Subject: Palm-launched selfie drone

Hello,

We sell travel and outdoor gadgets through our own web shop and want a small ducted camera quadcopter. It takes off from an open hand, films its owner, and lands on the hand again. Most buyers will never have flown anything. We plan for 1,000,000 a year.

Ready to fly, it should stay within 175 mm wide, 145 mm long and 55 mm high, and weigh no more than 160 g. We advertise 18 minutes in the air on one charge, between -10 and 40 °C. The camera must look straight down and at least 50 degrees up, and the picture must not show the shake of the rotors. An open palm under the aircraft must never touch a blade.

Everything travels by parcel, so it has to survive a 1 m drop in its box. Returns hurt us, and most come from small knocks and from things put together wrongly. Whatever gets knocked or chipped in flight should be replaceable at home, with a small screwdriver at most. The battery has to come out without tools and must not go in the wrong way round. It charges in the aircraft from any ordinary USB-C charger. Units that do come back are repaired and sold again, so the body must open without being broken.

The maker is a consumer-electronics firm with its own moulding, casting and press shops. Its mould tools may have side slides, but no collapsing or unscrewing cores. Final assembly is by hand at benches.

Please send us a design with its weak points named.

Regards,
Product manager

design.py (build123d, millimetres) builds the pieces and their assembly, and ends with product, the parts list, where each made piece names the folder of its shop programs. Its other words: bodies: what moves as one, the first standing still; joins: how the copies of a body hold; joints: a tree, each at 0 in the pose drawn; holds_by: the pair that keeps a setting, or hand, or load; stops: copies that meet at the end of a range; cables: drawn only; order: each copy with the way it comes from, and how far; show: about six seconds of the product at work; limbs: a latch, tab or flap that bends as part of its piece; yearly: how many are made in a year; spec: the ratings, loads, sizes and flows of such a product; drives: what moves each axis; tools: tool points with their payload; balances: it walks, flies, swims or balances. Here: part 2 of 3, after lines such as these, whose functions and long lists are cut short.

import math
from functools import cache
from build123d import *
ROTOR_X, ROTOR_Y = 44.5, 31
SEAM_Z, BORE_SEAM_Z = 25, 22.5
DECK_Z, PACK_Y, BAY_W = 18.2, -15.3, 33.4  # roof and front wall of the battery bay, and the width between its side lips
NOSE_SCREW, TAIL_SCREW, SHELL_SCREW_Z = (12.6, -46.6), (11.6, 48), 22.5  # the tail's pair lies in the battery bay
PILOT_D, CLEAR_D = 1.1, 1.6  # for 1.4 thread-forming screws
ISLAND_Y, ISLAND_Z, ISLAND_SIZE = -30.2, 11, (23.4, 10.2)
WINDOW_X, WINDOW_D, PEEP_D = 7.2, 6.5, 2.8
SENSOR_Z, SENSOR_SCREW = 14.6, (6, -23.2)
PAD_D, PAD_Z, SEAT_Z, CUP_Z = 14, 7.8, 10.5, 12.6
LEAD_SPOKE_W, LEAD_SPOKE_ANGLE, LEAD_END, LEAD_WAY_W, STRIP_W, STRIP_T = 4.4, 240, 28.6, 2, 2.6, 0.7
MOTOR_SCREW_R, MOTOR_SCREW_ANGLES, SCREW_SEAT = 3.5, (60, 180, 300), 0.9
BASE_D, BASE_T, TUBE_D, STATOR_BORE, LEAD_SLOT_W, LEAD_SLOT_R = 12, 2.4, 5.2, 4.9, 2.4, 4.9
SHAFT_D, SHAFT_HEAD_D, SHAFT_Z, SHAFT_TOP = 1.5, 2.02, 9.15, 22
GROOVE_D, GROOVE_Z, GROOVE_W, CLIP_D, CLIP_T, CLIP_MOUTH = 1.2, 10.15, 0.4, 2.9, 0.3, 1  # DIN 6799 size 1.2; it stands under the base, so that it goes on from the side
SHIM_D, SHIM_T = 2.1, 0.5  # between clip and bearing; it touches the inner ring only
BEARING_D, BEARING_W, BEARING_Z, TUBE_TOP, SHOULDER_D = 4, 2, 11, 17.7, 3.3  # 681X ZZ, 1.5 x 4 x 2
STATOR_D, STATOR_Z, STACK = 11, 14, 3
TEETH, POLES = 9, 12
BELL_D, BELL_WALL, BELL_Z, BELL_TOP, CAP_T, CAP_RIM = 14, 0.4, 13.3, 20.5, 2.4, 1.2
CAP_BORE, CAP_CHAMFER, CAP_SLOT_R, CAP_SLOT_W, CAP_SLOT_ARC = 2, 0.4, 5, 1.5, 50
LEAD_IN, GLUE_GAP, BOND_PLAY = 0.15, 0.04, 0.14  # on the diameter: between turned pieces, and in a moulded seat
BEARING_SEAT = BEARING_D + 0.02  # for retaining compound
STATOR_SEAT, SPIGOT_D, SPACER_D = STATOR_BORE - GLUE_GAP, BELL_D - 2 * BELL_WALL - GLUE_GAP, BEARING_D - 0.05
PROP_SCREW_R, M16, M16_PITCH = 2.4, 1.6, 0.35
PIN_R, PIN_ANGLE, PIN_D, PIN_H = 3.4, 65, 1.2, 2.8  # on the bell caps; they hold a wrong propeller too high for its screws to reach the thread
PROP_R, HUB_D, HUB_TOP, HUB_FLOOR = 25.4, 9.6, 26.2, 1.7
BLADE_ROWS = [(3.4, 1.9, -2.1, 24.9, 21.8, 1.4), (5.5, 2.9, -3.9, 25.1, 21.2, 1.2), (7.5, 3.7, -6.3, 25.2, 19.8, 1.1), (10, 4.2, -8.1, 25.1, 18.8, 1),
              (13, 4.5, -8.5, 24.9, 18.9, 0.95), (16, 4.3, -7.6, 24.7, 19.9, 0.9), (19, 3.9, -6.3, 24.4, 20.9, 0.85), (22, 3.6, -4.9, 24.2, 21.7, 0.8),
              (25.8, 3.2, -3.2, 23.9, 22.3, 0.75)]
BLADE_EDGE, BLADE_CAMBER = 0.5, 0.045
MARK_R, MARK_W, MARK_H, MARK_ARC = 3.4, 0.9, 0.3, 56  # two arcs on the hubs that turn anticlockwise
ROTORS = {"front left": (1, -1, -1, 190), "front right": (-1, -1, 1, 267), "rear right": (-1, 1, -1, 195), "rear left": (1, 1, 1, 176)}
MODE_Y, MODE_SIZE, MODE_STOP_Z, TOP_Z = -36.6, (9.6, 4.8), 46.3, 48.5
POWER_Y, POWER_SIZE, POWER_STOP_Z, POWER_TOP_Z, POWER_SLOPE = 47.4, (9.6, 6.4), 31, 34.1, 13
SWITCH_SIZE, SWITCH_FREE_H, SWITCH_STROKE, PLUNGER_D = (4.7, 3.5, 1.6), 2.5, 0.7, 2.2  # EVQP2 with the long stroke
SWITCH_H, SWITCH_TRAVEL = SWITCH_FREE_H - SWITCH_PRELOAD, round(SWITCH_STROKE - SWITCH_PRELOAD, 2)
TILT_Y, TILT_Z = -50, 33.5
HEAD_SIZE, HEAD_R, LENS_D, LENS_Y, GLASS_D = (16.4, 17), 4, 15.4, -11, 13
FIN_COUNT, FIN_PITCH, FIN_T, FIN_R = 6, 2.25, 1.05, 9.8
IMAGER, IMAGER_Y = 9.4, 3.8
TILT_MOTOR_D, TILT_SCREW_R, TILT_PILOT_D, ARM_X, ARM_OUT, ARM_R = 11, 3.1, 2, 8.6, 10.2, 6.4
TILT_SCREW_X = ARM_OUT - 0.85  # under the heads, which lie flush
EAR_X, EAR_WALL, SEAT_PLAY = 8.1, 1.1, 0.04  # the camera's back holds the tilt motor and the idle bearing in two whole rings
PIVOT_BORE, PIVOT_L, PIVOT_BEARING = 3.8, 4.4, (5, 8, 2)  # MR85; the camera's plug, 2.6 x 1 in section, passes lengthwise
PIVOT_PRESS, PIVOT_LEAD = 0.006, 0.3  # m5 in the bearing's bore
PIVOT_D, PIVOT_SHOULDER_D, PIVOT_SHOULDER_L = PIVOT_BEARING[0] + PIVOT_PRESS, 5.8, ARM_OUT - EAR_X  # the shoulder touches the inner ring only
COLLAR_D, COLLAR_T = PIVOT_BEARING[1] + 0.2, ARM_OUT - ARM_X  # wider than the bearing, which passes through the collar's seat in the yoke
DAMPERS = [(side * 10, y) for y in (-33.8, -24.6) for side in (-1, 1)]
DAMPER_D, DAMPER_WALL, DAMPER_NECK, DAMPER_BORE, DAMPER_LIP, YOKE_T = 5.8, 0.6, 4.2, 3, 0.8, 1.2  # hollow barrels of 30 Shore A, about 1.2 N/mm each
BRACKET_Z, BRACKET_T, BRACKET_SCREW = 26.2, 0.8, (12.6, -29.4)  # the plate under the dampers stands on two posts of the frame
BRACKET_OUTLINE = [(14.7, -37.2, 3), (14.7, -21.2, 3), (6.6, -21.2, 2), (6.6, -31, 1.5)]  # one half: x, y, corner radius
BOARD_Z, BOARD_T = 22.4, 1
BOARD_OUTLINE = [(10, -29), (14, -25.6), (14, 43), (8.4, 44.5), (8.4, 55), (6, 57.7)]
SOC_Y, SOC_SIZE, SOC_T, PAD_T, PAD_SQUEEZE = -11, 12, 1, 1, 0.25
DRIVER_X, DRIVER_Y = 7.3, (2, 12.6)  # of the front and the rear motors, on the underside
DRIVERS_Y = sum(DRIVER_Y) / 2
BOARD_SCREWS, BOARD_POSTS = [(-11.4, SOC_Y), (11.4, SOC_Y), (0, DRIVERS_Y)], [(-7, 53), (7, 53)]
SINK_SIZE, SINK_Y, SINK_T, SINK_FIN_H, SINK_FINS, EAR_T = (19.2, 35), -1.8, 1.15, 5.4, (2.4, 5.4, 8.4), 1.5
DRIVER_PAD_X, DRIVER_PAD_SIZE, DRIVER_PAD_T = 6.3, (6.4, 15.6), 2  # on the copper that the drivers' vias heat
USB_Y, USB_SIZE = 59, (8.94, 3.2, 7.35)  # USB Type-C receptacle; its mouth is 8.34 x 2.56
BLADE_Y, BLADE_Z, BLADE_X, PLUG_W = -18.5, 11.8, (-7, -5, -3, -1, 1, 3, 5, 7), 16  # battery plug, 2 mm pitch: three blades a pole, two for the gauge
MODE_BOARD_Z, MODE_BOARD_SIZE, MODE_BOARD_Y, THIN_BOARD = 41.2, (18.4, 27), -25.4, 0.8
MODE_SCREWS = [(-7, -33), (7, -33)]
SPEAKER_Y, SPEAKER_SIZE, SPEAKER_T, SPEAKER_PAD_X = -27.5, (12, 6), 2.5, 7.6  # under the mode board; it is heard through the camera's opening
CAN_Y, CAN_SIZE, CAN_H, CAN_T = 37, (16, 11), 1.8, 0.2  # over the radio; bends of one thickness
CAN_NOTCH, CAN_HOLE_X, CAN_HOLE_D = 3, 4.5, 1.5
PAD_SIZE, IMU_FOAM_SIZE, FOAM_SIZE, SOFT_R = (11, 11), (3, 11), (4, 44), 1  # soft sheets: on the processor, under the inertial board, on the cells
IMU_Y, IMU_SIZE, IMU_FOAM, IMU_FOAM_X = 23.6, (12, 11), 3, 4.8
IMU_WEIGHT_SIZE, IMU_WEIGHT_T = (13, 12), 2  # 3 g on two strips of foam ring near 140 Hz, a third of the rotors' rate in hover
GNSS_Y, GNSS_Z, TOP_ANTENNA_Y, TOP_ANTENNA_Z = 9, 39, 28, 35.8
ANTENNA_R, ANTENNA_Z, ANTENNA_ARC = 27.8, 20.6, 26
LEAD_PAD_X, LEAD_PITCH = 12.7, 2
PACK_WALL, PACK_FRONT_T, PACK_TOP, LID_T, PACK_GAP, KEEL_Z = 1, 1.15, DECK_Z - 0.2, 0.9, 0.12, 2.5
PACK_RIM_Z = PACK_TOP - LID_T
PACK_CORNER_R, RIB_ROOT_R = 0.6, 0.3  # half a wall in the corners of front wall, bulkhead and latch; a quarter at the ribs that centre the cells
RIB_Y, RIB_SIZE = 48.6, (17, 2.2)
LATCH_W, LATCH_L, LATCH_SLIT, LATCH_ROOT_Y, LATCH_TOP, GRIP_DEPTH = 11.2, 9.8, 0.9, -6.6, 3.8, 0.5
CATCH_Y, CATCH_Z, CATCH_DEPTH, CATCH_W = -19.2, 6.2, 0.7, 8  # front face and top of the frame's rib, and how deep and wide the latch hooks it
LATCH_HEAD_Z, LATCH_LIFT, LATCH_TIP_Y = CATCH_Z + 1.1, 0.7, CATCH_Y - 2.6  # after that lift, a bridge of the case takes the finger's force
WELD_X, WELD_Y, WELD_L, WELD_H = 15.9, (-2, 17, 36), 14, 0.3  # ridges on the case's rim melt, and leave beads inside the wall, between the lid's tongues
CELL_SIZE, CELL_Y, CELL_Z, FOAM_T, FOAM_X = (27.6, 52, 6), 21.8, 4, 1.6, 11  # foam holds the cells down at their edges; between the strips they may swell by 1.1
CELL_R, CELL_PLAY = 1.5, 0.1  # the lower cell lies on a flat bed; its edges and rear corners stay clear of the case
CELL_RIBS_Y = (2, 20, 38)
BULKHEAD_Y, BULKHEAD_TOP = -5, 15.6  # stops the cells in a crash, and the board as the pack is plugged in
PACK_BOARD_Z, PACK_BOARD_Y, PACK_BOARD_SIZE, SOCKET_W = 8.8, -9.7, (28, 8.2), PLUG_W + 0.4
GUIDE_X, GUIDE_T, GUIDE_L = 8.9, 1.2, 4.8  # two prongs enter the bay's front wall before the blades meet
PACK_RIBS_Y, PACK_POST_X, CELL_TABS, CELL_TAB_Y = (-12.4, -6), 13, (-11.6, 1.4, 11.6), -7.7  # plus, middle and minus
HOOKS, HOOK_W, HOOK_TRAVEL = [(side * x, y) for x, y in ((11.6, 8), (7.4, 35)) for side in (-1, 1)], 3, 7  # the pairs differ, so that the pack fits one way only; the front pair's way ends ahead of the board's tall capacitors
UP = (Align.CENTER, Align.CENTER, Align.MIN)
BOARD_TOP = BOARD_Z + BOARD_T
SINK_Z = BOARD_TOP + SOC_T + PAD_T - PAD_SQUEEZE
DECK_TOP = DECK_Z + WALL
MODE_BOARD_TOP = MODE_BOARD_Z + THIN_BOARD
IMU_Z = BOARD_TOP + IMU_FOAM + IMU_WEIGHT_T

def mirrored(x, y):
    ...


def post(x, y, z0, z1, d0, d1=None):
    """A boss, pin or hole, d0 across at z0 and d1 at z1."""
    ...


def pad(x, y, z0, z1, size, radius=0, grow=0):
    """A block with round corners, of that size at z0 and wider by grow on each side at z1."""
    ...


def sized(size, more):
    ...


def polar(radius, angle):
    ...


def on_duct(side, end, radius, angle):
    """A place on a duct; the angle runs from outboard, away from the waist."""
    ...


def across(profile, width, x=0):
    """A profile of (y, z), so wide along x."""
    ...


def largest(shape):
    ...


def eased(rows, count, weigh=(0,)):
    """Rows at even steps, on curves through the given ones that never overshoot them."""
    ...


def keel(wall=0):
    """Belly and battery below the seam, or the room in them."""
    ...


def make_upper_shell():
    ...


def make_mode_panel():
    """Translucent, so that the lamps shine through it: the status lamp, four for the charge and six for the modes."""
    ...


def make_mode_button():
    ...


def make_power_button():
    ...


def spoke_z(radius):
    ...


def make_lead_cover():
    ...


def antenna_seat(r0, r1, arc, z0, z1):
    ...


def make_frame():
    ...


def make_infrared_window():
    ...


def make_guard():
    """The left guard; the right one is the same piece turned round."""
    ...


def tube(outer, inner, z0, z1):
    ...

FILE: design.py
@cache
def make_motor_base():
    """The lead slot lies on +x."""
    with BuildPart() as base:
        with BuildSketch(Plane.XZ):
            Polygon((SHOULDER_D / 2, SEAT_Z), (BASE_D / 2, SEAT_Z), (BASE_D / 2, SEAT_Z + BASE_T), (TUBE_D / 2, SEAT_Z + BASE_T), (TUBE_D / 2, STATOR_Z),
                    (STATOR_SEAT / 2, STATOR_Z), (STATOR_SEAT / 2, TUBE_TOP), (BEARING_SEAT / 2, TUBE_TOP), (BEARING_SEAT / 2, BEARING_Z),
                    (SHOULDER_D / 2, BEARING_Z), align=None)
        revolve(axis=Axis.Z)
        chamfer(base.edges().group_by(Axis.Z)[-1], LEAD_IN)
        with Locations((0, 0, SEAT_Z + BASE_T)):
            with Locations(*[polar(MOTOR_SCREW_R, angle) for angle in MOTOR_SCREW_ANGLES]):
                Cylinder(M16 / 2, BASE_T, align=(Align.CENTER, Align.CENTER, Align.MAX), mode=Mode.SUBTRACT)
        with BuildSketch(Plane.XY.offset(SEAT_Z)):
            SlotCenterPoint((LEAD_SLOT_R + 2, 0), (LEAD_SLOT_R, 0), LEAD_SLOT_W)
        extrude(amount=BASE_T, mode=Mode.SUBTRACT)
    return base.part


@cache
def make_motor_stator():
    """Laminated teeth, each in its coil."""
    with BuildPart() as stator:
        with BuildSketch(Plane.XY.offset(STATOR_Z)):
            Circle(STATOR_D / 2)
            Circle(STATOR_D / 2 - 0.45, mode=Mode.SUBTRACT)
            with PolarLocations(STATOR_D / 2, TEETH, start_angle=180 / TEETH):
                Rectangle(1.5, 0.7, mode=Mode.SUBTRACT)
            Circle(STATOR_BORE / 2 + 0.65)
            with PolarLocations(STATOR_D / 2 - 1.4, TEETH):
                Rectangle(2.4, 0.9)
            Circle(STATOR_BORE / 2, mode=Mode.SUBTRACT)
        extrude(amount=STACK)
        with BuildSketch(Plane.YZ.offset(3.2)):
            with Locations((0, STATOR_Z + STACK / 2)):
                RectangleRounded(2.1, STACK + 1.4, 0.9)
        coil = extrude(amount=1.7, mode=Mode.PRIVATE)
        with PolarLocations(0, TEETH):
            add(coil)
    return stator.part


def cap_pins(play=0):
    """On the caps that turn anticlockwise, and mirrored on the others; with play, their holes in the hub."""
    return [post(*polar(PIN_R, angle), BELL_TOP, BELL_TOP + PIN_H + play, PIN_D + 2 * play, PIN_D - 0.2 + 2 * play) for angle in (PIN_ANGLE, PIN_ANGLE + 180)]


def cap_slots(width):
    return [SlotArc(Edge.make_circle(CAP_SLOT_R, start_angle=45 + 90 * k - CAP_SLOT_ARC / 2, end_angle=45 + 90 * k + CAP_SLOT_ARC / 2), width, mode=Mode.PRIVATE) for k in range(4)]


@cache
def make_bell_cap_ccw():
    with BuildPart() as cap:
        with BuildSketch(Plane.XZ):
            spigot, low = SPIGOT_D / 2, BELL_TOP - CAP_T
            Polygon((CAP_BORE / 2, low), (spigot - LEAD_IN, low), (spigot, low + LEAD_IN), (spigot, BELL_TOP - CAP_RIM), (BELL_D / 2, BELL_TOP - CAP_RIM),
                    (BELL_D / 2, BELL_TOP - CAP_CHAMFER), (BELL_D / 2 - CAP_CHAMFER, BELL_TOP), (CAP_BORE / 2, BELL_TOP), align=None)
        revolve(axis=Axis.Z)
        with Locations((0, 0, BELL_TOP)):
            with PolarLocations(PROP_SCREW_R, 2):
                Hole(M16 / 2)
        with BuildSketch(Plane.XY.offset(BELL_TOP)):
            add(cap_slots(CAP_SLOT_W))
        extrude(amount=-CAP_T, mode=Mode.SUBTRACT)
        add(cap_pins())
    return cap.part


@cache
def make_bell_cap_cw():
    return make_bell_cap_ccw().mirror(Plane.XZ)


def make_flux_ring():
    return tube(BELL_D, BELL_D - 2 * BELL_WALL, BELL_Z, BELL_TOP - CAP_RIM)


def make_magnet_ring():
    with BuildPart() as ring:
        add(tube(SPIGOT_D, STATOR_D + 0.5, STATOR_Z - 0.3, STATOR_Z + STACK + 0.3))
        with PolarLocations(STATOR_D / 2, POLES):
            Box(1.6, 0.4, BELL_TOP, align=UP, mode=Mode.SUBTRACT)
    return ring.part


def make_bearing_spacer():
    return tube(SPACER_D, SHOULDER_D, BEARING_Z + BEARING_W, TUBE_TOP - BEARING_W)


def make_motor_shaft():
    shank, head, top = SHAFT_D / 2, SHAFT_HEAD_D / 2, GROOVE_Z + GROOVE_W
    with BuildPart() as shaft:
        with BuildSketch(Plane.XZ):
            Polygon((0, SHAFT_Z), (shank - LEAD_IN, SHAFT_Z), (shank, SHAFT_Z + LEAD_IN), (shank, GROOVE_Z), (GROOVE_D / 2, GROOVE_Z), (GROOVE_D / 2, top), (shank, top),
                    (shank, TUBE_TOP), (head, TUBE_TOP), (head, SHAFT_TOP - 0.3), (head - 0.3, SHAFT_TOP), (0, SHAFT_TOP), align=None)
        revolve(axis=Axis.Z)
    return shaft.part


def make_shaft_clip():
    """Its mouth lies on -x."""
    with BuildPart() as clip:
        with BuildSketch(Plane.XY.offset(GROOVE_Z)):
            Circle(CLIP_D / 2)
            Circle(GROOVE_D / 2, mode=Mode.SUBTRACT)
            Polygon(*[(-x, side * y) for side, way in ((1, 1), (-1, -1)) for x, y in ((0, CLIP_MOUTH / 2), (0.7, CLIP_MOUTH / 2), (CLIP_D / 2, 0.9))[::way]], align=None, mode=Mode.SUBTRACT)
            with Locations(polar(0.65, -65), polar(0.65, 65)):
                Circle(0.35, mode=Mode.SUBTRACT)
        extrude(amount=CLIP_T)
    return clip.part


def bearing_rings(bore, outer, width):
    """Inner ring, and outer ring with balls and shields."""
    middle = bore + (outer - bore) * 0.28
    return tube(middle, bore, 0, width), tube(outer, middle + 0.06, 0, width)


def blade_section(radius, lead, trail, lead_z, trail_z, thickness):
    """Leading edge, middle and trailing edge of the camber line, and the thickness there measured upright."""
    slope = math.hypot(1, (lead_z - trail_z) / (lead - trail))
    middle = Vector(radius, (lead + trail) / 2, (lead_z + trail_z) / 2 + BLADE_CAMBER * (lead - trail))
    return [(Vector(radius, lead, lead_z), BLADE_EDGE * 1.3), (middle, thickness * slope), (Vector(radius, trail, trail_z), BLADE_EDGE * slope)]


@cache
def plain_propeller():
    sections = []
    for row in eased(BLADE_ROWS, 13):
        top, under = ([point + Vector(0, 0, side * thick / 2) for point, thick in blade_section(*row)] for side in (1, -1))
        arcs = [Edge.make_bezier(a, b * 2 - (a + c) / 2, c) for a, b, c in (top, under[::-1])]
        sections.append(Wire([arcs[0], Edge.make_line(top[2], under[2]), arcs[1], Edge.make_line(under[0], top[0])]))
    blade = Solid.make_loft(sections) & post(0, 0, 15, 30, 2 * PROP_R)
    with BuildPart() as propeller:
        with BuildSketch(Plane.XY.offset(BELL_TOP)):
            Circle(HUB_D / 2)
        extrude(amount=HUB_TOP - BELL_TOP, taper=1)
        fillet(propeller.edges().group_by(Axis.Z)[-1], 0.5)
        add([blade.rotate(Axis.Z, 120 * k) for k in range(3)])
        with BuildSketch(Plane.XY.offset(BELL_TOP + HUB_FLOOR)):
            SlotCenterToCenter(2 * PROP_SCREW_R, 3.15)
        extrude(amount=HUB_TOP - BELL_TOP, taper=-1, mode=Mode.SUBTRACT)
        with Locations((0, 0, HUB_TOP)):
            Hole(SHAFT_HEAD_D / 2 + 0.03)
            with PolarLocations(PROP_SCREW_R, 2):
                Hole(0.88)
        add(cap_pins(0.1), mode=Mode.SUBTRACT)
    return propeller.part


@cache
def make_propeller_ccw():
    with BuildPart() as propeller:
        add(plain_propeller())
        with BuildSketch(Plane.XY.offset(HUB_TOP)):
            for angle in (90, 270):
                SlotArc(Edge.make_circle(MARK_R, start_angle=angle - MARK_ARC / 2, end_angle=angle + MARK_ARC / 2), MARK_W)
        extrude(amount=MARK_H)
    return propeller.part


def make_propeller_cw():
    return plain_propeller().mirror(Plane.XZ)


def screw(d, length, head_d, head_h):
    """Low, flat-topped head with a six-lobed socket."""
    with BuildPart() as part:
        Cylinder(head_d / 2, head_h, align=UP)
        chamfer(part.edges().group_by(Axis.Z)[-1], 0.2)
        add(post(0, 0, -length, 0, d))
        with BuildSketch(Plane.XY.offset(head_h)):
            Circle(0.75)
            with PolarLocations(0.8, 6):
                Circle(0.27, mode=Mode.SUBTRACT)
        extrude(amount=-0.55, mode=Mode.SUBTRACT)
    return part.part


# ---------------------------------------------------------------- camera and gimbal, about the tilt axis

def head_loft(rows, ruled=False):
    """Rows of y, width, height and corner radius."""
    with BuildPart() as body:
        for y, width, height, radius in rows:
            with BuildSketch(Plane.XZ.offset(-y)):
                RectangleRounded(width, height, radius)
        loft(ruled=ruled)
    return body.part


def along_x(x0, x1, d, y=0, z=0):
    return Solid.make_cylinder(d / 2, x1 - x0, Plane((x0, y, z), z_dir=(1, 0, 0)))


def along_y(y0, y1, d0, d1=None):
    return post(0, 0, y0, y1, d0, d1).rotate(Axis.X, -90)


def ears(more=0):
    """The rings of the camera's back, round the tilt motor and the idle bearing."""
    return [along_x(IMAGER / 2 + 0.1 - more, EAR_X + 10 * more, TILT_MOTOR_D + 2 * EAR_WALL + more),
            along_x(-EAR_X - 10 * more, -IMAGER / 2 - 0.1 + more, PIVOT_BEARING[1] + 2 * EAR_WALL + more)]


def side_seats():
    """Both are bored in line in the camera's back, and each ends on a shoulder."""
    shoulder = PIVOT_BEARING[2] - EAR_X
    return [along_x(IMAGER / 2 + 0.1, 10, TILT_MOTOR_D + SEAT_PLAY),
            along_x(-10, shoulder, PIVOT_BEARING[1] + SEAT_PLAY) + along_x(shoulder, -IMAGER / 2 - 0.1, PIVOT_BEARING[1] - 1.2)]


@cache
def make_camera_front():
    rows = [(0, *HEAD_SIZE, HEAD_R), (-5.6, 16.1, 16.5, 5.2), (-8.6, 14.9, 14.9, 7.3)]
    with BuildPart() as front:
        add(head_loft(rows, ruled=True))
        add(along_y(LENS_Y, -6.6, LENS_D - 0.2, LENS_D))
        chamfer(front.faces().sort_by(Axis.Y)[0].edges(), 0.4)
        add([head_loft([(0, *sized(HEAD_SIZE, -1), HEAD_R - 1), (-5.2, 14, 14.4, 4.4), (LENS_Y + 2.7, 12.2, 12.2, 5.8)], ruled=True),
             along_y(LENS_Y, LENS_Y + 0.8, GLASS_D + 0.2), along_y(LENS_Y + 0.8, LENS_Y + 1.7, 10.6, 8.6), along_y(LENS_Y + 1.7, LENS_Y + 2.7, 8.6, 8.5),
             *ears(0.2)], mode=Mode.SUBTRACT)
    return front.part


@cache
def plain_camera_back():
    rows = [(0, *HEAD_SIZE, HEAD_R), (2.4, 16.25, 16.6, 3.8), (5, 16.05, 14.9, 3.4), (7.4, 15.8, 11.8, 2.8), (9, 15.6, 8, 2.2), (FIN_R, 15.4, 4.6, 1.6)]
    gap = FIN_PITCH - FIN_T
    with BuildPart() as slots:
        for k in range(FIN_COUNT - 1):
            add(pad((k + 1 - FIN_COUNT / 2) * FIN_PITCH, 0, 1.8, FIN_R + 0.2, (gap - 0.3, 20), 0, 0.15).rotate(Axis.X, -90))
        add(head_loft([(1, 14, 13, 0.5), (IMAGER_Y + 1.4, 14, 12, 0.5)]), mode=Mode.SUBTRACT)
    with BuildPart() as shell:
        add(ears())
        add(pad(0, 0, 0, 8, (IMAGER + 0.7, 20), 0, 0.25).rotate(Axis.X, 90), mode=Mode.SUBTRACT)
        add(head_loft(rows))
        add([pad(0, z, -1, 0, (6.4, 1.05), 0.3, 0.04).rotate(Axis.X, -90) for z in (-6.75, 6.75)])
        add([slots.part, head_loft([(0, IMAGER + 0.7, IMAGER + 0.7, 0.9), (IMAGER_Y, IMAGER + 0.2, IMAGER + 0.2, 0.7)])], mode=Mode.SUBTRACT)
    return shell.part


@cache
def make_camera_back():
    with BuildPart() as shell:
        add(plain_camera_back())
        add(side_seats(), mode=Mode.SUBTRACT)
    return shell.part


def make_camera_module():
    with BuildPart() as module:
        with BuildSketch(Plane.XZ.offset(-IMAGER_Y)):
            RectangleRounded(IMAGER, IMAGER, 0.8)
        extrude(amount=6.2)
        add(along_y(LENS_Y + 1.1, -2, 8.2))
        add([along_y(LENS_Y + 1.1, LENS_Y + 1.1 + 0.3 * k, 8.6 - 1.2 * k) for k in range(1, 5)], mode=Mode.SUBTRACT)
        with Locations((0, LENS_Y + 3.3, 0)):
            Sphere(1.8)
    return module.part


def make_tilt_rotor():
    with BuildPart() as rotor:
        add(along_x(IMAGER / 2 + 0.1, ARM_X - 0.7, TILT_MOTOR_D))
        chamfer(rotor.faces().sort_by(Axis.X)[0].edges(), 0.3)
        add(along_x(IMAGER / 2 + 0.65, ARM_X, TILT_MOTOR_D - 1.8), mode=Mode.SUBTRACT)
        add(along_x(IMAGER / 2 + 0.5, ARM_X - 0.5, SHAFT_D))
    return rotor.part


def make_tilt_stator():
    with BuildPart() as stator:
        add([along_x(ARM_X - 3.15, ARM_X, TILT_MOTOR_D - 2.2), along_x(ARM_X - 0.4, ARM_X, TILT_MOTOR_D - 0.6), along_x(ARM_X, ARM_X + 1.2, TILT_PILOT_D)])
        add([along_x(0, ARM_X - 0.3, SHAFT_D + 0.04), *[along_x(0, ARM_X, M16, y) for y in (-TILT_SCREW_R, TILT_SCREW_R)]], mode=Mode.SUBTRACT)
    return stator.part


def yoke_holes():
    """The idle pivot's seat; the slot, open at the top, in whose round end the motor's pilot lies; and the motor's counterbored screw holes."""
    pilot = TILT_PILOT_D + SEAT_PLAY
    slot = along_x(ARM_X, ARM_OUT, pilot) + across([(-pilot / 2, 0), (pilot / 2, 0), (pilot / 2 + 0.4, ARM_R + 0.3), (-pilot / 2 - 0.4, ARM_R + 0.3)], ARM_OUT - ARM_X, (ARM_OUT + ARM_X) / 2)
    seat = COLLAR_D + BOND_PLAY
    mouth = post(0, 0, -ARM_OUT, PIVOT_LEAD - ARM_OUT, seat + 2 * PIVOT_LEAD, seat).rotate(Axis.Y, 90)
    return [along_x(-ARM_OUT, -ARM_X, seat) + mouth, slot,
            *[along_x(ARM_X, ARM_OUT, 1.8, y) + along_x(TILT_SCREW_X, ARM_OUT, 3.15, y) for y in (-TILT_SCREW_R, TILT_SCREW_R)]]


@cache
def make_yoke():
    """Its bridge stops the head at 120 degrees each way, when the motor has no power. Its plate is open at the back, over the plugs."""
    bridge, stop, inner = 11.6, 3.7, ARM_X + 0.2
    holes = [(x, y - TILT_Y) for x, y in DAMPERS]
    (rail, rear), rib = holes[-1], 6.1
    with BuildPart() as yoke:
        with BuildSketch(Plane.YZ):
            Circle(ARM_R)
            Polygon(polar(ARM_R, -68), (bridge + 0.6, -2.4), (bridge + 0.6, 2.4), polar(ARM_R, 68), align=None)
        extrude(amount=ARM_OUT, both=True)
        with BuildSketch(Plane.XZ.offset(-bridge)):
            Polygon(*[(side * (inner + abs(z) * 0.015), side * z) for side in (1, -1) for z in (-8, 0, 8)], align=None)
        extrude(amount=20, mode=Mode.SUBTRACT)
        add([pad(0, bridge + 0.65, -2.4, 2.4, (2 * ARM_OUT, 1.3)), pad(ARM_X + 0.3, 0, -2.4, 2.4, (0.6, 9.4)),
             *[pad(0, bridge + 0.65, 2.4, stop, (8, 1.3)).rotate(Axis.Y, angle) for angle in (0, 180)],
             *[pad(x, y, -2.4, 2.4, (1.2, rear - bridge + 1)) for x, y in mirrored(rib, (bridge + rear) / 2 + 1)]])
        with BuildSketch(Plane.XY):
            with Locations((0, (holes[0][1] + rear) / 2)):
                RectangleRounded(2 * rail + 6.6, rear - holes[0][1] + 7.2, 3)
            with Locations((0, rear)):
                RectangleRounded(2 * rib - 1.2, 15, 1.5, mode=Mode.SUBTRACT)
            with Locations(*holes):
                Circle(DAMPER_NECK / 2, mode=Mode.SUBTRACT)
            with Locations(*mirrored(BRACKET_SCREW[0] + 0.4, BRACKET_SCREW[1] - TILT_Y)):
                Circle(1.7, mode=Mode.SUBTRACT)
        extrude(amount=YOKE_T / 2, both=True)
        add(yoke_holes(), mode=Mode.SUBTRACT)
    return yoke.part


def bracket_outline():
    return BRACKET_OUTLINE + [(-x, y, radius) for x, y, radius in BRACKET_OUTLINE[::-1]]


def bracket_holes():
    return [(at, DAMPER_NECK) for at in DAMPERS] + [(at, CLEAR_D) for at in mirrored(*BRACKET_SCREW)]


def make_gimbal_bracket():
    with BuildPart() as bracket:
        with BuildSketch() as face:
            Polygon(*[corner[:2] for corner in bracket_outline()], align=None)
            for x, y, radius in bracket_outline():
                fillet(face.vertices().sort_by_distance((x, y, 0))[0], radius)
            for at, d in bracket_holes():
                with Locations(at):
                    Circle(d / 2, mode=Mode.SUBTRACT)
        extrude(amount=BRACKET_T)
    return bracket.part


def make_idle_pivot():
    """Hollow, for the camera's cable. Its bearing is pressed on at the bench; the two go in through the yoke's arm until the bearing meets its shoulder in the camera."""
    bore, seat, shoulder, collar = PIVOT_BORE / 2, PIVOT_D / 2, PIVOT_SHOULDER_D / 2, COLLAR_D / 2
    with BuildPart() as pivot:
        with BuildSketch(Plane.XZ):
            Polygon((bore, 0), (collar, 0), (collar, COLLAR_T - PIVOT_LEAD), (collar - PIVOT_LEAD, COLLAR_T), (shoulder, COLLAR_T), (shoulder, PIVOT_SHOULDER_L),
                    (seat, PIVOT_SHOULDER_L), (seat, PIVOT_L - PIVOT_LEAD), (seat - PIVOT_LEAD, PIVOT_L), (bore, PIVOT_L), align=None)
        revolve(axis=Axis.Z)
    return pivot.part

def make_damper():
    """A hollow barrel about its own middle, with a groove at each end: one for the bracket, one for the yoke."""
    half, neck, bore, lip = (TILT_Z - YOKE_T / 2 - BRACKET_Z - BRACKET_T) / 2, DAMPER_NECK / 2, DAMPER_BORE / 2, DAMPER_D / 2 - 0.1
    with BuildPart() as damper:
        with BuildSketch(Plane.XZ):
            with BuildLine():
                for way, plate in ((1, YOKE_T), (-1, BRACKET_T)):
                    Polyline(*[(r, way * (half + z)) for r, z in ((lip - 0.2, -0.6), (lip, 0), (neck, 0), (neck, plate), (lip, plate), (lip, plate + 0.3),
                                                                  (neck, plate + DAMPER_LIP), (bore, plate + DAMPER_LIP), (bore, -0.1), (lip - 0.2 - DAMPER_WALL, -0.8))])
                ThreePointArc((lip - 0.2, half - 0.6), (DAMPER_D / 2, 0), (lip - 0.2, 0.6 - half))
                ThreePointArc((lip - 0.2 - DAMPER_WALL, half - 0.8), (DAMPER_D / 2 - DAMPER_WALL, 0), (lip - 0.2 - DAMPER_WALL, 0.8 - half))
            make_face()
        revolve(axis=Axis.Z)
    return damper.part


# ---------------------------------------------------------------- boards and units

def board(outline, radius, thickness, holes=()):
    with BuildPart() as plate:
        with BuildSketch() as face:
            Polygon(*outline, align=None)
            fillet(face.vertices(), radius)
            for hole in holes:
                with Locations(hole):
                    Circle(CLEAR_D / 2 + 0.05, mode=Mode.SUBTRACT)
        extrude(amount=thickness)
    return plate.part


def corners(size, y=0):
    return [(a * size[0] / 2, y + b * size[1] / 2) for a, b in ((1, -1), (1, 1), (-1, 1), (-1, -1))]


def make_main_board():
    return board(BOARD_OUTLINE + [(-x, y) for x, y in BOARD_OUTLINE[::-1]], 1, BOARD_T, BOARD_SCREWS)


def make_mode_board():
    return board(corners(MODE_BOARD_SIZE, MODE_BOARD_Y), 1, THIN_BOARD, MODE_SCREWS)


def make_inertial_board():
    return board(corners(IMU_SIZE), 1, THIN_BOARD)


def make_pack_board():
    return board(corners(PACK_BOARD_SIZE), 1, THIN_BOARD)


@cache
def make_heat_sink():
    """Over the processor and the four motor drivers; its fins lie along the air's way from the ducts' vents to the nose."""
    top = SINK_Z + SINK_T
    with BuildPart() as sink:
        with BuildSketch(Plane((0, SINK_Y, SINK_Z))):
            RectangleRounded(*SINK_SIZE, 1.5)
            with Locations((0, SOC_Y - SINK_Y)):
                SlotCenterToCenter(2 * BOARD_SCREWS[1][0], 5.2)
        extrude(amount=SINK_T)
        add([pad(side * x, SINK_Y, top, top + SINK_FIN_H, (1.35, SINK_SIZE[1] - 2), 0.6, -0.15) for x in SINK_FINS for side in (-1, 1)])
        add([post(x, y, BOARD_TOP, SINK_Z, 4.4, 5) for x, y in BOARD_SCREWS])
        add([hole for x, y in BOARD_SCREWS for hole in (post(x, y, BOARD_TOP, BOARD_TOP + EAR_T, CLEAR_D + 0.1), post(x, y, BOARD_TOP + EAR_T, top, 2.9, 3))], mode=Mode.SUBTRACT)
    return sink.part


def make_thermal_pad():
    return pad(0, 0, 0, PAD_T, PAD_SIZE, SOFT_R)


def make_driver_pad():
    return pad(0, 0, 0, DRIVER_PAD_T, DRIVER_PAD_SIZE, SOFT_R)


def make_inertial_weight():
    return pad(0, 0, 0, IMU_WEIGHT_T, IMU_WEIGHT_SIZE, IMU_WEIGHT_T)


def make_inertial_foam():
    return pad(0, 0, 0, IMU_FOAM, IMU_FOAM_SIZE, SOFT_R)


def make_cell_foam():
    return pad(0, 0, 0, FOAM_T, FOAM_SIZE, SOFT_R)


def make_shield_can():
    """A lid with four walls bent down; the end walls are notched where the strip carries it."""
    with BuildPart() as can:
        for plane, span, length in ((Plane.XZ, *CAN_SIZE), (Plane.YZ, *CAN_SIZE[::-1])):
            with BuildSketch(plane):
                RectangleRounded(span, 2 * CAN_H, 2 * CAN_T)
                RectangleRounded(span - 2 * CAN_T, 2 * (CAN_H - CAN_T), CAN_T, mode=Mode.SUBTRACT)
                split(bisect_by=Plane.XZ, keep=Keep.BOTTOM)
            extrude(amount=length / 2 - 4 * CAN_T, both=True)
        with GridLocations(CAN_SIZE[0], 0, 2, 1):
            Box(8 * CAN_T, CAN_NOTCH, CAN_H, align=UP, mode=Mode.SUBTRACT)
        with GridLocations(2 * CAN_HOLE_X, 0, 2, 1):
            Hole(CAN_HOLE_D / 2)
    return can.part


def make_usb_socket():
    with BuildPart() as socket:
        with BuildSketch(Plane.XZ):
            SlotOverall(*USB_SIZE[:2])
        extrude(amount=USB_SIZE[2])
        with BuildSketch(Plane.XZ):
            SlotOverall(8.34, 2.56)
        extrude(amount=6.2, mode=Mode.SUBTRACT)
        add(pad(0, -4, -0.35, 0.35, (6.69, 4.5)))
    return socket.part


def make_switch_body():
    with BuildPart() as body:
        Box(*SWITCH_SIZE, align=UP)
        add(post(0, 0, 0.5, SWITCH_H, PLUNGER_D + 0.06), mode=Mode.SUBTRACT)
    return body.part


def blades(y0, y1):
    return [pad(x, (y0 + y1) / 2, BLADE_Z - 1.5, BLADE_Z + 1.5, (0.4, y1 - y0)) for x in BLADE_X]


def make_battery_plug():
    with BuildPart() as plug:
        add(pad(0, BLADE_Y, BLADE_Z - 2.2, BOARD_Z, (PLUG_W, 3.6), 0.4))
        add(blades(BLADE_Y, PACK_Y + 3.3))
    return plug.part


def make_battery_socket():
    with BuildPart() as socket:
        add(pad(0, PACK_Y + 2.6, PACK_BOARD_Z + THIN_BOARD, BLADE_Z + 2.6, (SOCKET_W, 4.8)))
        add(blades(PACK_Y, PACK_Y + 3.8), mode=Mode.SUBTRACT)
        add([Pos(x, PACK_Y + 1.1, BLADE_Z) * Rot(X=90) * pad(0, 0, 0, 0.9, (0.4, 3), 0, 0.55) for x in BLADE_X], mode=Mode.SUBTRACT)  # a funnel leads each blade in
    return socket.part


def make_downward_sensor():
    """Infrared emitter and receiver, with the positioning camera between them."""
    with BuildPart() as unit:
        add(pad(0, ISLAND_Y + 2.4, SENSOR_Z, SENSOR_Z + THIN_BOARD, (21, 12.6), 1.5))
        add([*[post(x, y, ISLAND_Z + 1.6, SENSOR_Z, 3.6) for x, y in mirrored(WINDOW_X, ISLAND_Y)], pad(0, ISLAND_Y, ISLAND_Z + 1.4, SENSOR_Z, (5, 5)),
             post(0, ISLAND_Y, ISLAND_Z + 0.4, ISLAND_Z + 1.4, PEEP_D - 0.2)])
        add([post(0, ISLAND_Y, ISLAND_Z, ISLAND_Z + 0.7, 1.8, 0.8), *[post(x, y, SENSOR_Z, SENSOR_Z + 1, CLEAR_D) for x, y in mirrored(*SENSOR_SCREW)]], mode=Mode.SUBTRACT)
    return unit.part


def make_satellite_receiver():
    with BuildPart() as unit:
        add([pad(0, 0, -3, 0, (12, 12), 1), pad(0, 0, -3.6, -3, (14, 14), 1), pad(0, 0, -4.8, -3.6, (9, 9))])
    return unit.part


# ---------------------------------------------------------------- battery

def pack_room(more, top=PACK_RIM_Z):
    """Behind the pack's front face by more, and under its rim."""
    front = PACK_Y + PACK_GAP + more
    return across([(front + 0.16, -1), (70, -1), (70, top + more), (front, top + more)], 40)


def pack_hollow():
    """The room in the case; the wall is thicker at the tail."""
    return Pos(0, -0.2) * keel(PACK_WALL + 0.1)


def pouch(more=0):
    """A cell that lies on z = 0; with more, the room round it."""
    with BuildPart() as cell:
        with Locations((0, 0, CELL_SIZE[2] / 2)):
            Box(*(size + 2 * more for size in CELL_SIZE))
        fillet(cell.edges(), CELL_R + more)
    return cell.part


def latch_slits():
    """Round at their ends, where the stress is highest."""
    length = LATCH_ROOT_Y - PACK_Y + 1
    return [pad(x, y, KEEL_Z - 1, LATCH_TOP + 0.5, (LATCH_SLIT, length), 0.4) for x, y in mirrored((LATCH_W + LATCH_SLIT) / 2, LATCH_ROOT_Y - length / 2)]


def pack_windows():
    """In the front wall: for the latch, and over the bridge for the socket."""
    return [pad(0, PACK_Y + 0.5, LATCH_TOP, LATCH_HEAD_Z + LATCH_LIFT, (LATCH_W + 2 * LATCH_SLIT, 2.6 + 2 * PACK_CORNER_R)),
            pad(0, PACK_Y + 0.5, PACK_BOARD_Z + THIN_BOARD - 0.2, PACK_TOP + 1, (SOCKET_W + 0.2, 2.6))]


def pack_guide(x):
    """A prong beside the socket, with a tapered nose."""
    with BuildPart() as prong:
        for reach, width, height, inward in ((-0.5, GUIDE_T, 4.4, 0), (GUIDE_L - 1.2, GUIDE_T - 0.1, 4.2, 0), (GUIDE_L, 0.6, 3, 0.2)):
            with BuildSketch(Plane.XZ.offset(reach - PACK_Y)):
                with Locations((x - math.copysign(inward, x), BLADE_Z + 0.6)):
                    Rectangle(width, height)
        loft(ruled=True)
    return prong.part.solid()


def wall_roots(room, first_y, last_y):
    """Where the cross walls and ribs between these two places meet the case's floor and sides."""
    boxes = [(edge, edge.bounding_box()) for edge in room.edges()]
    return [edge for edge, box in boxes if first_y < box.min.Y and box.max.Y < last_y and box.min.Z < BULKHEAD_TOP - 1 and box.size.X > 1 > box.size.Y]


@cache
def plain_battery_case():
    front, latch_y = PACK_Y + PACK_GAP + 0.14, PACK_Y + LATCH_L / 2
    with BuildPart() as room:
        add([pack_hollow(), Pos(0, CELL_Y, CELL_Z) * pouch(CELL_PLAY)])
        add(pack_room(PACK_FRONT_T), mode=Mode.INTERSECT)
        add([pad(0, BULKHEAD_Y, 2, BULKHEAD_TOP, (40, 1.2), 0, -0.12), pad(0, (PACK_Y + BULKHEAD_Y) / 2, 2, LATCH_TOP, (40, BULKHEAD_Y - PACK_Y))], mode=Mode.SUBTRACT)
        fillet(wall_roots(room, PACK_Y, BULKHEAD_Y + 1), PACK_CORNER_R)
        add([pad(x, y, 2, BULKHEAD_TOP, (4.2, 1.2), 0, -0.13) for y in CELL_RIBS_Y for x, _ in mirrored(CELL_SIZE[0] / 2 + 2.15, 0)], mode=Mode.SUBTRACT)
        fillet(wall_roots(room, CELL_RIBS_Y[0] - 1, CELL_RIBS_Y[-1] + 1), RIB_ROOT_R)
        add([pad(0, CELL_Y - 2, 2, CELL_Z, (20, CELL_SIZE[1] - 8), 2),
             *[pad(x, y, 2, PACK_BOARD_Z, (5, 1.2), 0, -0.07) for y in PACK_RIBS_Y for x, _ in mirrored(PACK_BOARD_SIZE[0] / 2 + 1.2, 0)]], mode=Mode.SUBTRACT)
        add([pad(x, BULKHEAD_Y, PACK_BOARD_Z + THIN_BOARD + 0.1, BULKHEAD_TOP, (3.2, 3), 0, 0.1) for x in CELL_TABS])
    # Thins the latch, and its rear edge takes the fingertip's pull
    dish = pad(0, latch_y - 2, KEEL_Z - 1, KEEL_Z + GRIP_DEPTH, (LATCH_W + 2 * LATCH_SLIT + 0.3, LATCH_L + 4 + 2 * LATCH_SLIT), 3)
    with BuildPart() as case:
        add(keel())
        add(pack_room(0), mode=Mode.INTERSECT)
        add(pad(0, RIB_Y, 0, 3.4, RIB_SIZE, 1, 0.45))
        add([room.part, dish, *latch_slits(), *pack_windows()], mode=Mode.SUBTRACT)
        hook = CATCH_Y - 0.2
        add([across([(front, LATCH_TOP - 0.3), (front + 1.3, LATCH_TOP - 0.3), (front + 1.2, LATCH_HEAD_Z), (front, LATCH_HEAD_Z)], LATCH_W),
             across([(front, LATCH_HEAD_Z), (LATCH_TIP_Y, LATCH_HEAD_Z - 0.1), (LATCH_TIP_Y, CATCH_Z + 0.2), (hook - 0.3, CATCH_Z - CATCH_DEPTH), (hook, CATCH_Z - CATCH_DEPTH),
                     (hook, CATCH_Z), (front, CATCH_Z)], CATCH_W), *[pack_guide(x) for x in (-GUIDE_X, GUIDE_X)]])
        fillet([case.edges().sort_by_distance(corner)[0] for corner in ((0, front + 1.3, LATCH_TOP), (0, front, CATCH_Z))], PACK_CORNER_R)
    return largest(case.part)


@cache
def make_battery_case():
    with BuildPart() as case:
        add(plain_battery_case())
        add([pad(x, y, PACK_RIM_Z - 2 * WELD_H, PACK_RIM_Z, (2 * WELD_H, WELD_L)) for y in WELD_Y for x, _ in mirrored(WELD_X - 0.42, 0)])
    return case.part


@cache
def make_battery_lid():
    """It lies on the case's rim, located by tongues; two pins hold the board down, and two skids take up the play under the deck."""
    with BuildPart() as hook:
        add(across([(-0.1, PACK_TOP), (1.2, PACK_TOP), (1.2, DECK_TOP + 1.1), (-2.6, DECK_TOP + 1.1), (-2.6, DECK_TOP + 0.4), (-1.8, DECK_TOP + 0.02), (-0.1, DECK_TOP + 0.02)], HOOK_W))
        chamfer(hook.faces().sort_by(Axis.Z)[-1].edges(), 0.5)
    with BuildPart() as lid:
        add(pad(0, 20, PACK_RIM_Z, PACK_TOP, (40, 90)))
        add(keel(), mode=Mode.INTERSECT)
        add(pack_room(0, PACK_TOP + 1), mode=Mode.INTERSECT)
        with Locations(*HOOKS):
            add(hook.part)
        add([*[pad(x, 22, PACK_TOP, DECK_Z - 0.08, (1, 60), 0.4) for x in (-3, 3)],
             *[pad(x, y, PACK_RIM_Z - 1, PACK_RIM_Z, (0.9, 4), 0, 0.08) for y in (-11.5, 7.5, 26.5) for x in (-14.7, 14.7)],
             pad(0, BULKHEAD_Y - 1.1, BULKHEAD_TOP - 1, PACK_RIM_Z, (22, 1), 0, 0.05),
             *[post(x, y, PACK_BOARD_Z + THIN_BOARD + 0.05, PACK_RIM_Z, 1.3, 1.6) for x, y in mirrored(PACK_POST_X, PACK_RIBS_Y[0])]])
    return lid.part


def make_cell():
    return pouch()


# ---------------------------------------------------------------- assembly

# Press-on and coaxial sockets of the main board, all on its top
SOCKETS = {"camera": (-1.6, -26), "tilt": (4.2, -26), "downward": (-8, -26), "inertial": (10.6, IMU_Y), "top": (-10.6, IMU_Y),
           "left antenna": (11.3, CAN_Y - 2.7), "right antenna": (-11.3, CAN_Y), "top antenna": (11.3, CAN_Y + 2.7)}
TOP_SOCKET, GNSS_SOCKET, IMU_SOCKET_X = (-4.4, -14.6), (4.6, -14.6), 3.4  # under the mode board, and on the inertial board
TOP_FLEX = "+3V3 GND +3V3 GND SCL MODE_KEY SDA CHARGING GNSS_TX AUDIO GNSS_RX AMP_ON GND GND"  # their tracks, in the order of the sockets' pins
IMU_FLEX = "+3V3 GND IMU_SCK SCL IMU_MOSI SDA IMU_MISO IMU_INT IMU_CS GND"
MOTOR_LEAD_D, CAMERA_LEAD_D = 0.85, 1
FLIP = Rot(180, 0, 0)
TILT = Pos(0, TILT_Y, TILT_Z)
AXES = [Pos(side * ROTOR_X, end * ROTOR_Y) for side, end, _, _ in ROTORS.values()]
LEAD_WAYS = [axis * Rot(Z=math.degrees(math.atan2(end * polar(1, LEAD_SPOKE_ANGLE)[1], side * polar(1, LEAD_SPOKE_ANGLE)[0])))
             for axis, (side, end, _, _) in zip(AXES, ROTORS.values())]
SPUN = [axis * Rot(Z=angle) for axis, (_, _, _, angle) in zip(AXES, ROTORS.values())]
SWITCHES = [Pos(0, MODE_Y, MODE_BOARD_TOP), Pos(0, POWER_Y, BOARD_TOP)]
IDLE_AXIS = TILT * Rot(Y=90)

if __name__ == "__main__":
    m16_screw, tilt_screw, long_screw, short_screw = screw(M16, 4, 3, 0.85), screw(M16, 3, 3, 0.85), screw(1.4, 5.5, 2.7, 0.8), screw(1.4, 4, 2.7, 0.8)
    inner_ring, outer_ring = bearing_rings(SHAFT_D, BEARING_D, BEARING_W)
    idle_inner, idle_outer = bearing_rings(*PIVOT_BEARING)
    bearing_places = [axis * Pos(0, 0, z) for axis in AXES for z in (BEARING_Z, TUBE_TOP - BEARING_W)]
    spacer, flux_ring, magnet_ring, shaft = make_bearing_spacer(), make_flux_ring(), make_magnet_ring(), make_motor_shaft()
    clip, shim = make_shaft_clip(), tube(SHIM_D, SHAFT_D + 0.05, GROOVE_Z + CLIP_T, GROOVE_Z + CLIP_T + SHIM_T)
    propeller_cw, damper, cell = make_propeller_cw(), make_damper(), make_cell()
    switch_body, switch_plunger = make_switch_body(), post(0, 0, 0.5 + SWITCH_TRAVEL, SWITCH_H, PLUNGER_D)
    side_antenna = antenna_seat(ANTENNA_R, ANTENNA_R + 0.2, ANTENNA_ARC, ANTENNA_Z, ANTENNA_Z + 3)
    assembly = Compound(children=[
        Location() * make_frame(),  # Frame-1
        Location() * make_upper_shell(),  # Upper shell-1
        *[Rot(Z=angle) * make_guard() for angle in (0, 180)],  # Propeller guard
        Location() * make_mode_panel(),  # Mode panel-1
        Location() * make_mode_button(),  # Mode button-1
        Location() * make_power_button(),  # Power button-1
        *[Pos(x, y, ISLAND_Z) * make_infrared_window() for x, y in mirrored(WINDOW_X, ISLAND_Y)],  # Infrared window
        *[way * make_lead_cover() for way in LEAD_WAYS],  # Lead cover
        *[way * make_motor_base() for way in LEAD_WAYS],  # Motor base
        *[way * make_motor_stator() for way in LEAD_WAYS],  # Motor stator
        *[place * outer_ring for place in bearing_places],  # Motor bearing outer ring
        *[place * inner_ring for place in bearing_places],  # Motor bearing inner ring
        *[axis * spacer for axis in AXES],  # Bearing spacer
        *[place * shaft for place in SPUN],  # Motor shaft
        *[axis * shim for axis in AXES],  # Shaft shim
        *[axis * clip for axis in AXES],  # Shaft retainer
        *[place * make_bell_cap_cw() for place in SPUN[::2]],  # Bell cap CW
        *[place * make_bell_cap_ccw() for place in SPUN[1::2]],  # Bell cap CCW
        *[place * flux_ring for place in SPUN],  # Flux ring
        *[place * magnet_ring for place in SPUN],  # Rotor magnet ring
        *[place * propeller_cw for place in SPUN[::2]],  # Propeller CW
        *[place * make_propeller_ccw() for place in SPUN[1::2]],  # Propeller CCW
        *[place * Pos(x, 0, BELL_TOP + HUB_FLOOR) * m16_screw for place in SPUN for x in (-PROP_SCREW_R, PROP_SCREW_R)],  # Propeller screw
        *[way * Pos(*polar(MOTOR_SCREW_R, angle), PAD_Z + SCREW_SEAT) * FLIP * m16_screw for way in LEAD_WAYS for angle in MOTOR_SCREW_ANGLES],  # Motor screw
        TILT * make_camera_front(),  # Camera front-1
        TILT * make_camera_back(),  # Camera back-1
        TILT * make_camera_module(),  # Camera module-1
        TILT * along_y(LENS_Y + 0.3, LENS_Y + 0.8, GLASS_D),  # Lens glass-1
        TILT * make_tilt_rotor(),  # Tilt motor rotor-1
        TILT * make_tilt_stator(),  # Tilt motor stator-1
        TILT * make_yoke(),  # Gimbal yoke-1
        IDLE_AXIS * Pos(0, 0, -ARM_OUT) * make_idle_pivot(),  # Idle pivot-1
        IDLE_AXIS * Pos(0, 0, -EAR_X) * idle_inner,  # Idle bearing inner ring-1
        IDLE_AXIS * Pos(0, 0, -EAR_X) * idle_outer,  # Idle bearing outer ring-1
        *[TILT * Pos(TILT_SCREW_X, y, 0) * Rot(Y=90) * tilt_screw for y in (-TILT_SCREW_R, TILT_SCREW_R)],  # Tilt motor screw
        *[Pos(x, y, (TILT_Z - YOKE_T / 2 + BRACKET_Z + BRACKET_T) / 2) * damper for x, y in DAMPERS],  # Gimbal damper
        Pos(0, 0, BRACKET_Z) * make_gimbal_bracket(),  # Gimbal bracket-1
        *[Pos(x, y, BRACKET_Z + BRACKET_T) * short_screw for x, y in mirrored(*BRACKET_SCREW)],  # Bracket screw
        Pos(0, 0, BOARD_Z) * make_main_board(),  # Main board-1
        Pos(0, SOC_Y, BOARD_TOP) * pad(0, 0, 0, SOC_T, (SOC_SIZE, SOC_SIZE)),  # Processor-1
        Pos(0, SOC_Y, BOARD_TOP + SOC_T) * make_thermal_pad(),  # Thermal pad-1
        *[Pos(x, y, BOARD_TOP) * make_driver_pad() for x, y in mirrored(DRIVER_PAD_X, DRIVERS_Y)],  # Driver pad
        Location() * make_heat_sink(),  # Heat sink-1
        *[Pos(x, y, BOARD_TOP + EAR_T) * long_screw for x, y in BOARD_SCREWS],  # Board screw
        Pos(0, CAN_Y, BOARD_TOP) * make_shield_can(),  # Shield can-1
        Pos(0, USB_Y, SEAM_Z) * make_usb_socket(),  # USB-C socket-1
        Location() * make_battery_plug(),  # Battery plug-1
        *[place * switch_body for place in SWITCHES],  # Switch body
        *[place * switch_plunger for place in SWITCHES],  # Switch plunger
        *[Pos(x, y, BOARD_TOP) * make_inertial_foam() for x, y in mirrored(IMU_FOAM_X, IMU_Y)],  # Inertial foam
        Pos(0, IMU_Y, BOARD_TOP + IMU_FOAM) * make_inertial_weight(),  # Inertial weight-1
        Pos(0, IMU_Y, IMU_Z) * make_inertial_board(),  # Inertial board-1
        Pos(0, 0, MODE_BOARD_Z) * make_mode_board(),  # Mode board-1
        Pos(0, SPEAKER_Y, MODE_BOARD_Z) * pad(0, 0, -SPEAKER_T, 0, SPEAKER_SIZE, 1),  # Speaker-1
        *[Pos(x, y, MODE_BOARD_Z) * FLIP * short_screw for x, y in MODE_SCREWS],  # Mode board screw
        Location() * make_downward_sensor(),  # Downward sensor-1
        *[Pos(x, y, SENSOR_Z + THIN_BOARD) * short_screw for x, y in mirrored(*SENSOR_SCREW)],  # Sensor screw
        Pos(0, GNSS_Y, GNSS_Z) * make_satellite_receiver(),  # Satellite receiver-1
        *[Location((side * ROTOR_X, ROTOR_Y), angle) * side_antenna for side, angle in ((1, 0), (-1, 180))],  # Duct antenna
        Pos(0, TOP_ANTENNA_Y, TOP_ANTENNA_Z) * pad(0, 0, -0.2, 0, (16, 6), 0.5),  # Top antenna-1
        *[Pos(x, y, SHELL_SCREW_Z) * FLIP * long_screw for x, y in mirrored(*NOSE_SCREW) + mirrored(*TAIL_SCREW)],  # Shell screw
        Location() * make_battery_case(),  # Battery case-1
        Location() * make_battery_lid(),  # Battery lid-1
        *[Pos(0, CELL_Y, CELL_Z + k * CELL_SIZE[2]) * cell for k in range(2)],  # Cell
        *[Pos(x, y, CELL_Z + 2 * CELL_SIZE[2]) * make_cell_foam() for x, y in mirrored(FOAM_X, CELL_Y)],  # Cell foam
        Pos(0, PACK_BOARD_Y, PACK_BOARD_Z) * make_pack_board(),  # Pack board-1
        Location() * make_battery_socket(),  # Battery socket-1
    ])


# ---------------------------------------------------------------- product

def copies(name, *numbers):
    return [f"{name}-{number}" for number in numbers]


def put(names, way=(0, 0, 1), travel=30):
    return {"put": [names] if isinstance(names, str) else names, "from": list(way), "travel": travel}


def cable(d, finish, points, moving=0):
    """Through the points; the first so many of them turn with the camera."""
    points = [Vector(point) for point in points]
    ways = [(points[min(k + 1, len(points) - 1)] - point).normalized() + (point - points[max(k - 1, 0)]).normalized() if 0 < k < len(points) - 1
            else points[min(k + 1, len(points) - 1)] - points[max(k - 1, 0)] for k, point in enumerate(points)]
    return {"d": d, "finish": finish, "through": [["camera" if k < moving else "frame", [round(v, 2) for v in point], [round(v, 3) for v in way.normalized()]]
                                                  for k, (point, way) in enumerate(zip(points, ways))]}


def flex(way, points):
    return [cable(0.2, "#b5651d plastic", [Vector(point) + Vector(way) * 0.5 * k for point in points]) for k in (-1, 0, 1)]


def plugged(name, above=0.8):
    return *SOCKETS[name], BOARD_TOP + above


def lead_pad(side, end, phase):
    return side * LEAD_PAD_X, DRIVER_Y[end > 0] + end * (phase - 1) * LEAD_PITCH


def motor_lead(side, end, phase):
    """From a coil down the base's slot, in the wide spoke, through the waist, and over the board's edge into its hole from above, where it is soldered and glued over."""
    pad_y = end * lead_pad(side, end, phase)[1]
    offset, lift = (share * MOTOR_LEAD_D for share in ((0.51, -0.44), (0, 0.44), (-0.51, -0.44))[phase])  # the three lie as a triangle
    rise = [(4.7 + lift, STATOR_Z - 0.7), (5.2 + lift * 0.7, SEAT_Z + 1.5 + lift * 0.7), (7.2, SEAT_Z + 0.8 + lift * 0.9),
            *[(radius, spoke_z(radius) + 1.66 + lift * 1.04) for radius in (9, 11, 23.6, 25.8)],
            (27.9 - lift * 0.8, 18.7 + lift * 0.6), (28.6 - lift, 21), (30.8 - lift * 0.3, 22.7 + lift)]
    points = [Vector(radius, offset, z).rotate(Axis.Z, LEAD_SPOKE_ANGLE) + Vector(ROTOR_X, ROTOR_Y) for radius, z in rise]
    points += [Vector(24.6, 0.6 * (1 + phase * 1.5) + 0.4 * pad_y, 23), Vector(19.6, 0.2 * (1 + phase * 1.5) + 0.8 * pad_y, 24.4),
               *[Vector(LEAD_PAD_X + x, pad_y, BOARD_TOP + z) for x, z in ((3.4, 3), (0.8, 2.6), (0, 0))]]
    return cable(MOTOR_LEAD_D, "black rubber", [(side * p.X, end * p.Y, p.Z) for p in points])


def duct_coax(side, socket):
    x, y, z = plugged(socket, 1)
    run = [(*on_duct(side, 1, ANTENNA_R + 0.6, -8), ANTENNA_Z + 1.8), *[(*on_duct(side, 1, 28.8, angle), 23.9) for angle in (-22, -40, -58, -76, -94, -112)],
           (side * 25, 7, 26), (side * 18.4, 9.6, 28.4), (side * 15, 17, 28.4), (side * 14.6, 27, 26), (side * 13.6, y - 3, 24.9), (x, y, z)]
    return cable(0.8, "grey rubber", run)


FOUR, DOWN = range(1, 5), (0, 0, -1)
PROPELLERS = ["Propeller CW-1", "Propeller CCW-1", "Propeller CW-2", "Propeller CCW-2"]
BELL_CAPS = [name.replace("Propeller", "Bell cap") for name in PROPELLERS]
GREY, BLACK = "#b4b6b3 plastic", "#1d1d20 plastic"
ROTOR_MOTOR = "frameless brushless outrunner motor, stator 11 x 3, 9 slots and 12 poles, sensorless, 8000 rpm/V, 7.3 V 25 W"
MOTOR_BEARING, IDLE_BEARING = "ball bearing 681X ZZ, 1.5 x 4 x 2", "ball bearing MR85, 5 x 8 x 2"
TILT_MOTOR, SWITCH = "brushless gimbal motor 11 x 3.6, 3 mN m, with two Hall angle sensors as encoder", "tactile switch EVQP2, 4.7 x 3.5 x 2.5, 2.4 N, 0.7 travel"


def made(folder, material, finish, **more):
    return {"folder": folder, "material": material, "finish": finish, **more}


def bought(name, material, finish, grams, **more):
    return {"bought": name, "material": material, "finish": finish, "grams": grams, **more}


def bought_screw(name, d, pitch, length):
    return bought(name, "steel", "blackened steel", 0.09, threads=[{"male": True, "d": d, "pitch": pitch, "from": [0, 0, 0], "to": [0, 0, -length]}])


def tapped(start, end):
    return {"male": False, "d": M16, "pitch": M16_PITCH, "from": list(start), "to": list(end)}


def motor_steps(k):
    bearings = [[f"Motor bearing outer ring-{n}", f"Motor bearing inner ring-{n}"] for n in (2 * k - 1, 2 * k)]
    return [put(f"Motor base-{k}"), put(bearings[0]), put(f"Bearing spacer-{k}"), put(bearings[1]), put(f"Motor stator-{k}"),
            {"group": f"bell {k}", "steps": [put(BELL_CAPS[k - 1]), put(f"Motor shaft-{k}", DOWN), put(f"Flux ring-{k}", DOWN), put(f"Rotor magnet ring-{k}", DOWN)]},
            put(f"@bell {k}"), put(f"Shaft shim-{k}", DOWN), put(f"Shaft retainer-{k}", (1, 0, 0))]


M16_SCREW = bought_screw("low-head six-lobe screw M1.6 x 4, thread lock", M16, M16_PITCH, 4)
LONG_SCREW, SHORT_SCREW = (bought_screw(f"thread-forming six-lobe screw 1.4 x {length}", 1.4, -0.45, length) for length in (5.5, 4))

product = {
    "name": "Ducted camera quadcopter drone, 135 g",
    "yearly": 1000000,
    "balances": True,  # in the air, on its four rotors; on the ground it stands on two feet and the battery's rib
    "pieces": {
        "Frame": made("frame", "PA6", GREY),
        "Upper shell": made("upper_shell", "PA6", GREY),
        "Propeller guard": made("guard", "PA6", GREY, flexible=True),
        "Mode panel": made("mode_panel", "PC", GREY),
        "Mode button": made("mode_button", "PC-ABS", GREY),
        "Power button": made("power_button", "PC-ABS", GREY),
        "Infrared window": made("infrared_window", "PC", "#0c0a0c plastic"),
        "Lead cover": made("lead_cover", "PA6", GREY),
        "Motor base": made("motor_base", "aluminium A380", "black paint",
                           threads=[tapped((*polar(MOTOR_SCREW_R, angle), SEAT_Z), (*polar(MOTOR_SCREW_R, angle), SEAT_Z + BASE_T)) for angle in MOTOR_SCREW_ANGLES]),
        "Motor stator": bought(ROTOR_MOTOR, "copper", "copper", 1.5),
        "Motor bearing outer ring": bought(MOTOR_BEARING, "steel", "steel", 0.09),
        "Motor bearing inner ring": bought(MOTOR_BEARING, "steel", "steel", 0.03),
        "Bearing spacer": made("bearing_spacer", "brass C360", "brass"),
        "Motor shaft": made("motor_shaft", "stainless steel 420", "steel"),

        "Shaft shim": bought("shim washer 1.5 x 2.1 x 0.5", "brass", "brass", 0.006),
        "Shaft retainer": bought("E-clip DIN 6799 size 1.2", "spring steel", "steel", 0.01, flexible=True),
        **{f"Bell cap {way}": made(f"bell_cap_{way.lower()}", "aluminium A380", "black paint",
                                   threads=[tapped((x, 0, BELL_TOP), (x, 0, BELL_TOP - CAP_T)) for x in (-PROP_SCREW_R, PROP_SCREW_R)]) for way in ("CW", "CCW")},
        "Flux ring": made("flux_ring", "mild steel S235", "blackened steel"),
        "Rotor magnet ring": bought(ROTOR_MOTOR, "neodymium", "nickel", 0.8),
        "Propeller CW": made("propeller_cw", "PA6", "#2a2a2e plastic"),
        "Propeller CCW": made("propeller_ccw", "PA6", "#2a2a2e plastic"),
        "Propeller screw": M16_SCREW, "Motor screw": M16_SCREW, "Tilt motor screw": bought_screw("low-head six-lobe screw M1.6 x 3, thread lock", M16, M16_PITCH, 3),
        "Board screw": LONG_SCREW, "Shell screw": LONG_SCREW, "Mode board screw": SHORT_SCREW, "Sensor screw": SHORT_SCREW, "Bracket screw": SHORT_SCREW,
        "Camera front": made("camera_front", "PC-ABS", BLACK),
        "Camera back": made("camera_back", "aluminium A380", "black paint"),
        "Camera module": bought("camera module, 1/2 inch 12 MP, 117 degree f/2.8 lens, with gyro, 3.3 V 0.4 W", "glass", "#15161a plastic", 1.6),
        "Lens glass": bought("coated cover glass 13 x 0.5", "glass", "clear", 0.17),
        "Tilt motor rotor": bought(TILT_MOTOR, "steel", "blackened steel", 0.8),
        "Tilt motor stator": bought(TILT_MOTOR, "copper", "black plastic", 1.0, threads=[tapped((ARM_X, y, 0), (ARM_X - 3.15, y, 0)) for y in (-TILT_SCREW_R, TILT_SCREW_R)]),
        "Gimbal yoke": made("yoke", "PA6-GF30", BLACK),
        "Idle pivot": made("idle_pivot", "stainless steel 303", "steel"),
        "Idle bearing inner ring": bought(IDLE_BEARING, "steel", "steel", 0.1),
        "Idle bearing outer ring": bought(IDLE_BEARING, "steel", "steel", 0.16),
        "Gimbal damper": made("damper", "silicone", "dark grey rubber"),
        "Gimbal bracket": made("gimbal_bracket", "aluminium 5052-H32", "aluminium"),
        "Main board": made("main_board", "FR4", "black"),
        "Processor": bought("video processor with stacked memory, BGA 12 x 12, 2.2 W", "silicon", "black plastic", 0.35),
        "Thermal pad": made("thermal_pad", "silicone", "#7d93b8 rubber"),
        "Driver pad": made("driver_pad", "silicone", "#7d93b8 rubber"),
        "Heat sink": made("heat_sink", "aluminium A380", "aluminium"),
        "Shield can": made("shield_can", "nickel silver", "nickel"),
        "USB-C socket": bought("USB Type-C receptacle, 16 pins, 5 V 3 A", "steel", "steel", 0.5),
        "Battery plug": bought("blade battery plug, 8 blades at 2 mm, 7 A a blade", "plastic", "black plastic", 1.2),
        "Switch body": bought(SWITCH, "plastic", "steel", 0.04),
        "Switch plunger": bought(SWITCH, "plastic", "black plastic", 0.005),
        "Inertial foam": made("inertial_foam", "foam", "dark grey foam"),
        "Inertial weight": made("inertial_weight", "brass C260", "brass"),
        "Inertial board": made("inertial_board", "FR4", "black"),
        "Mode board": made("mode_board", "FR4", "black"),
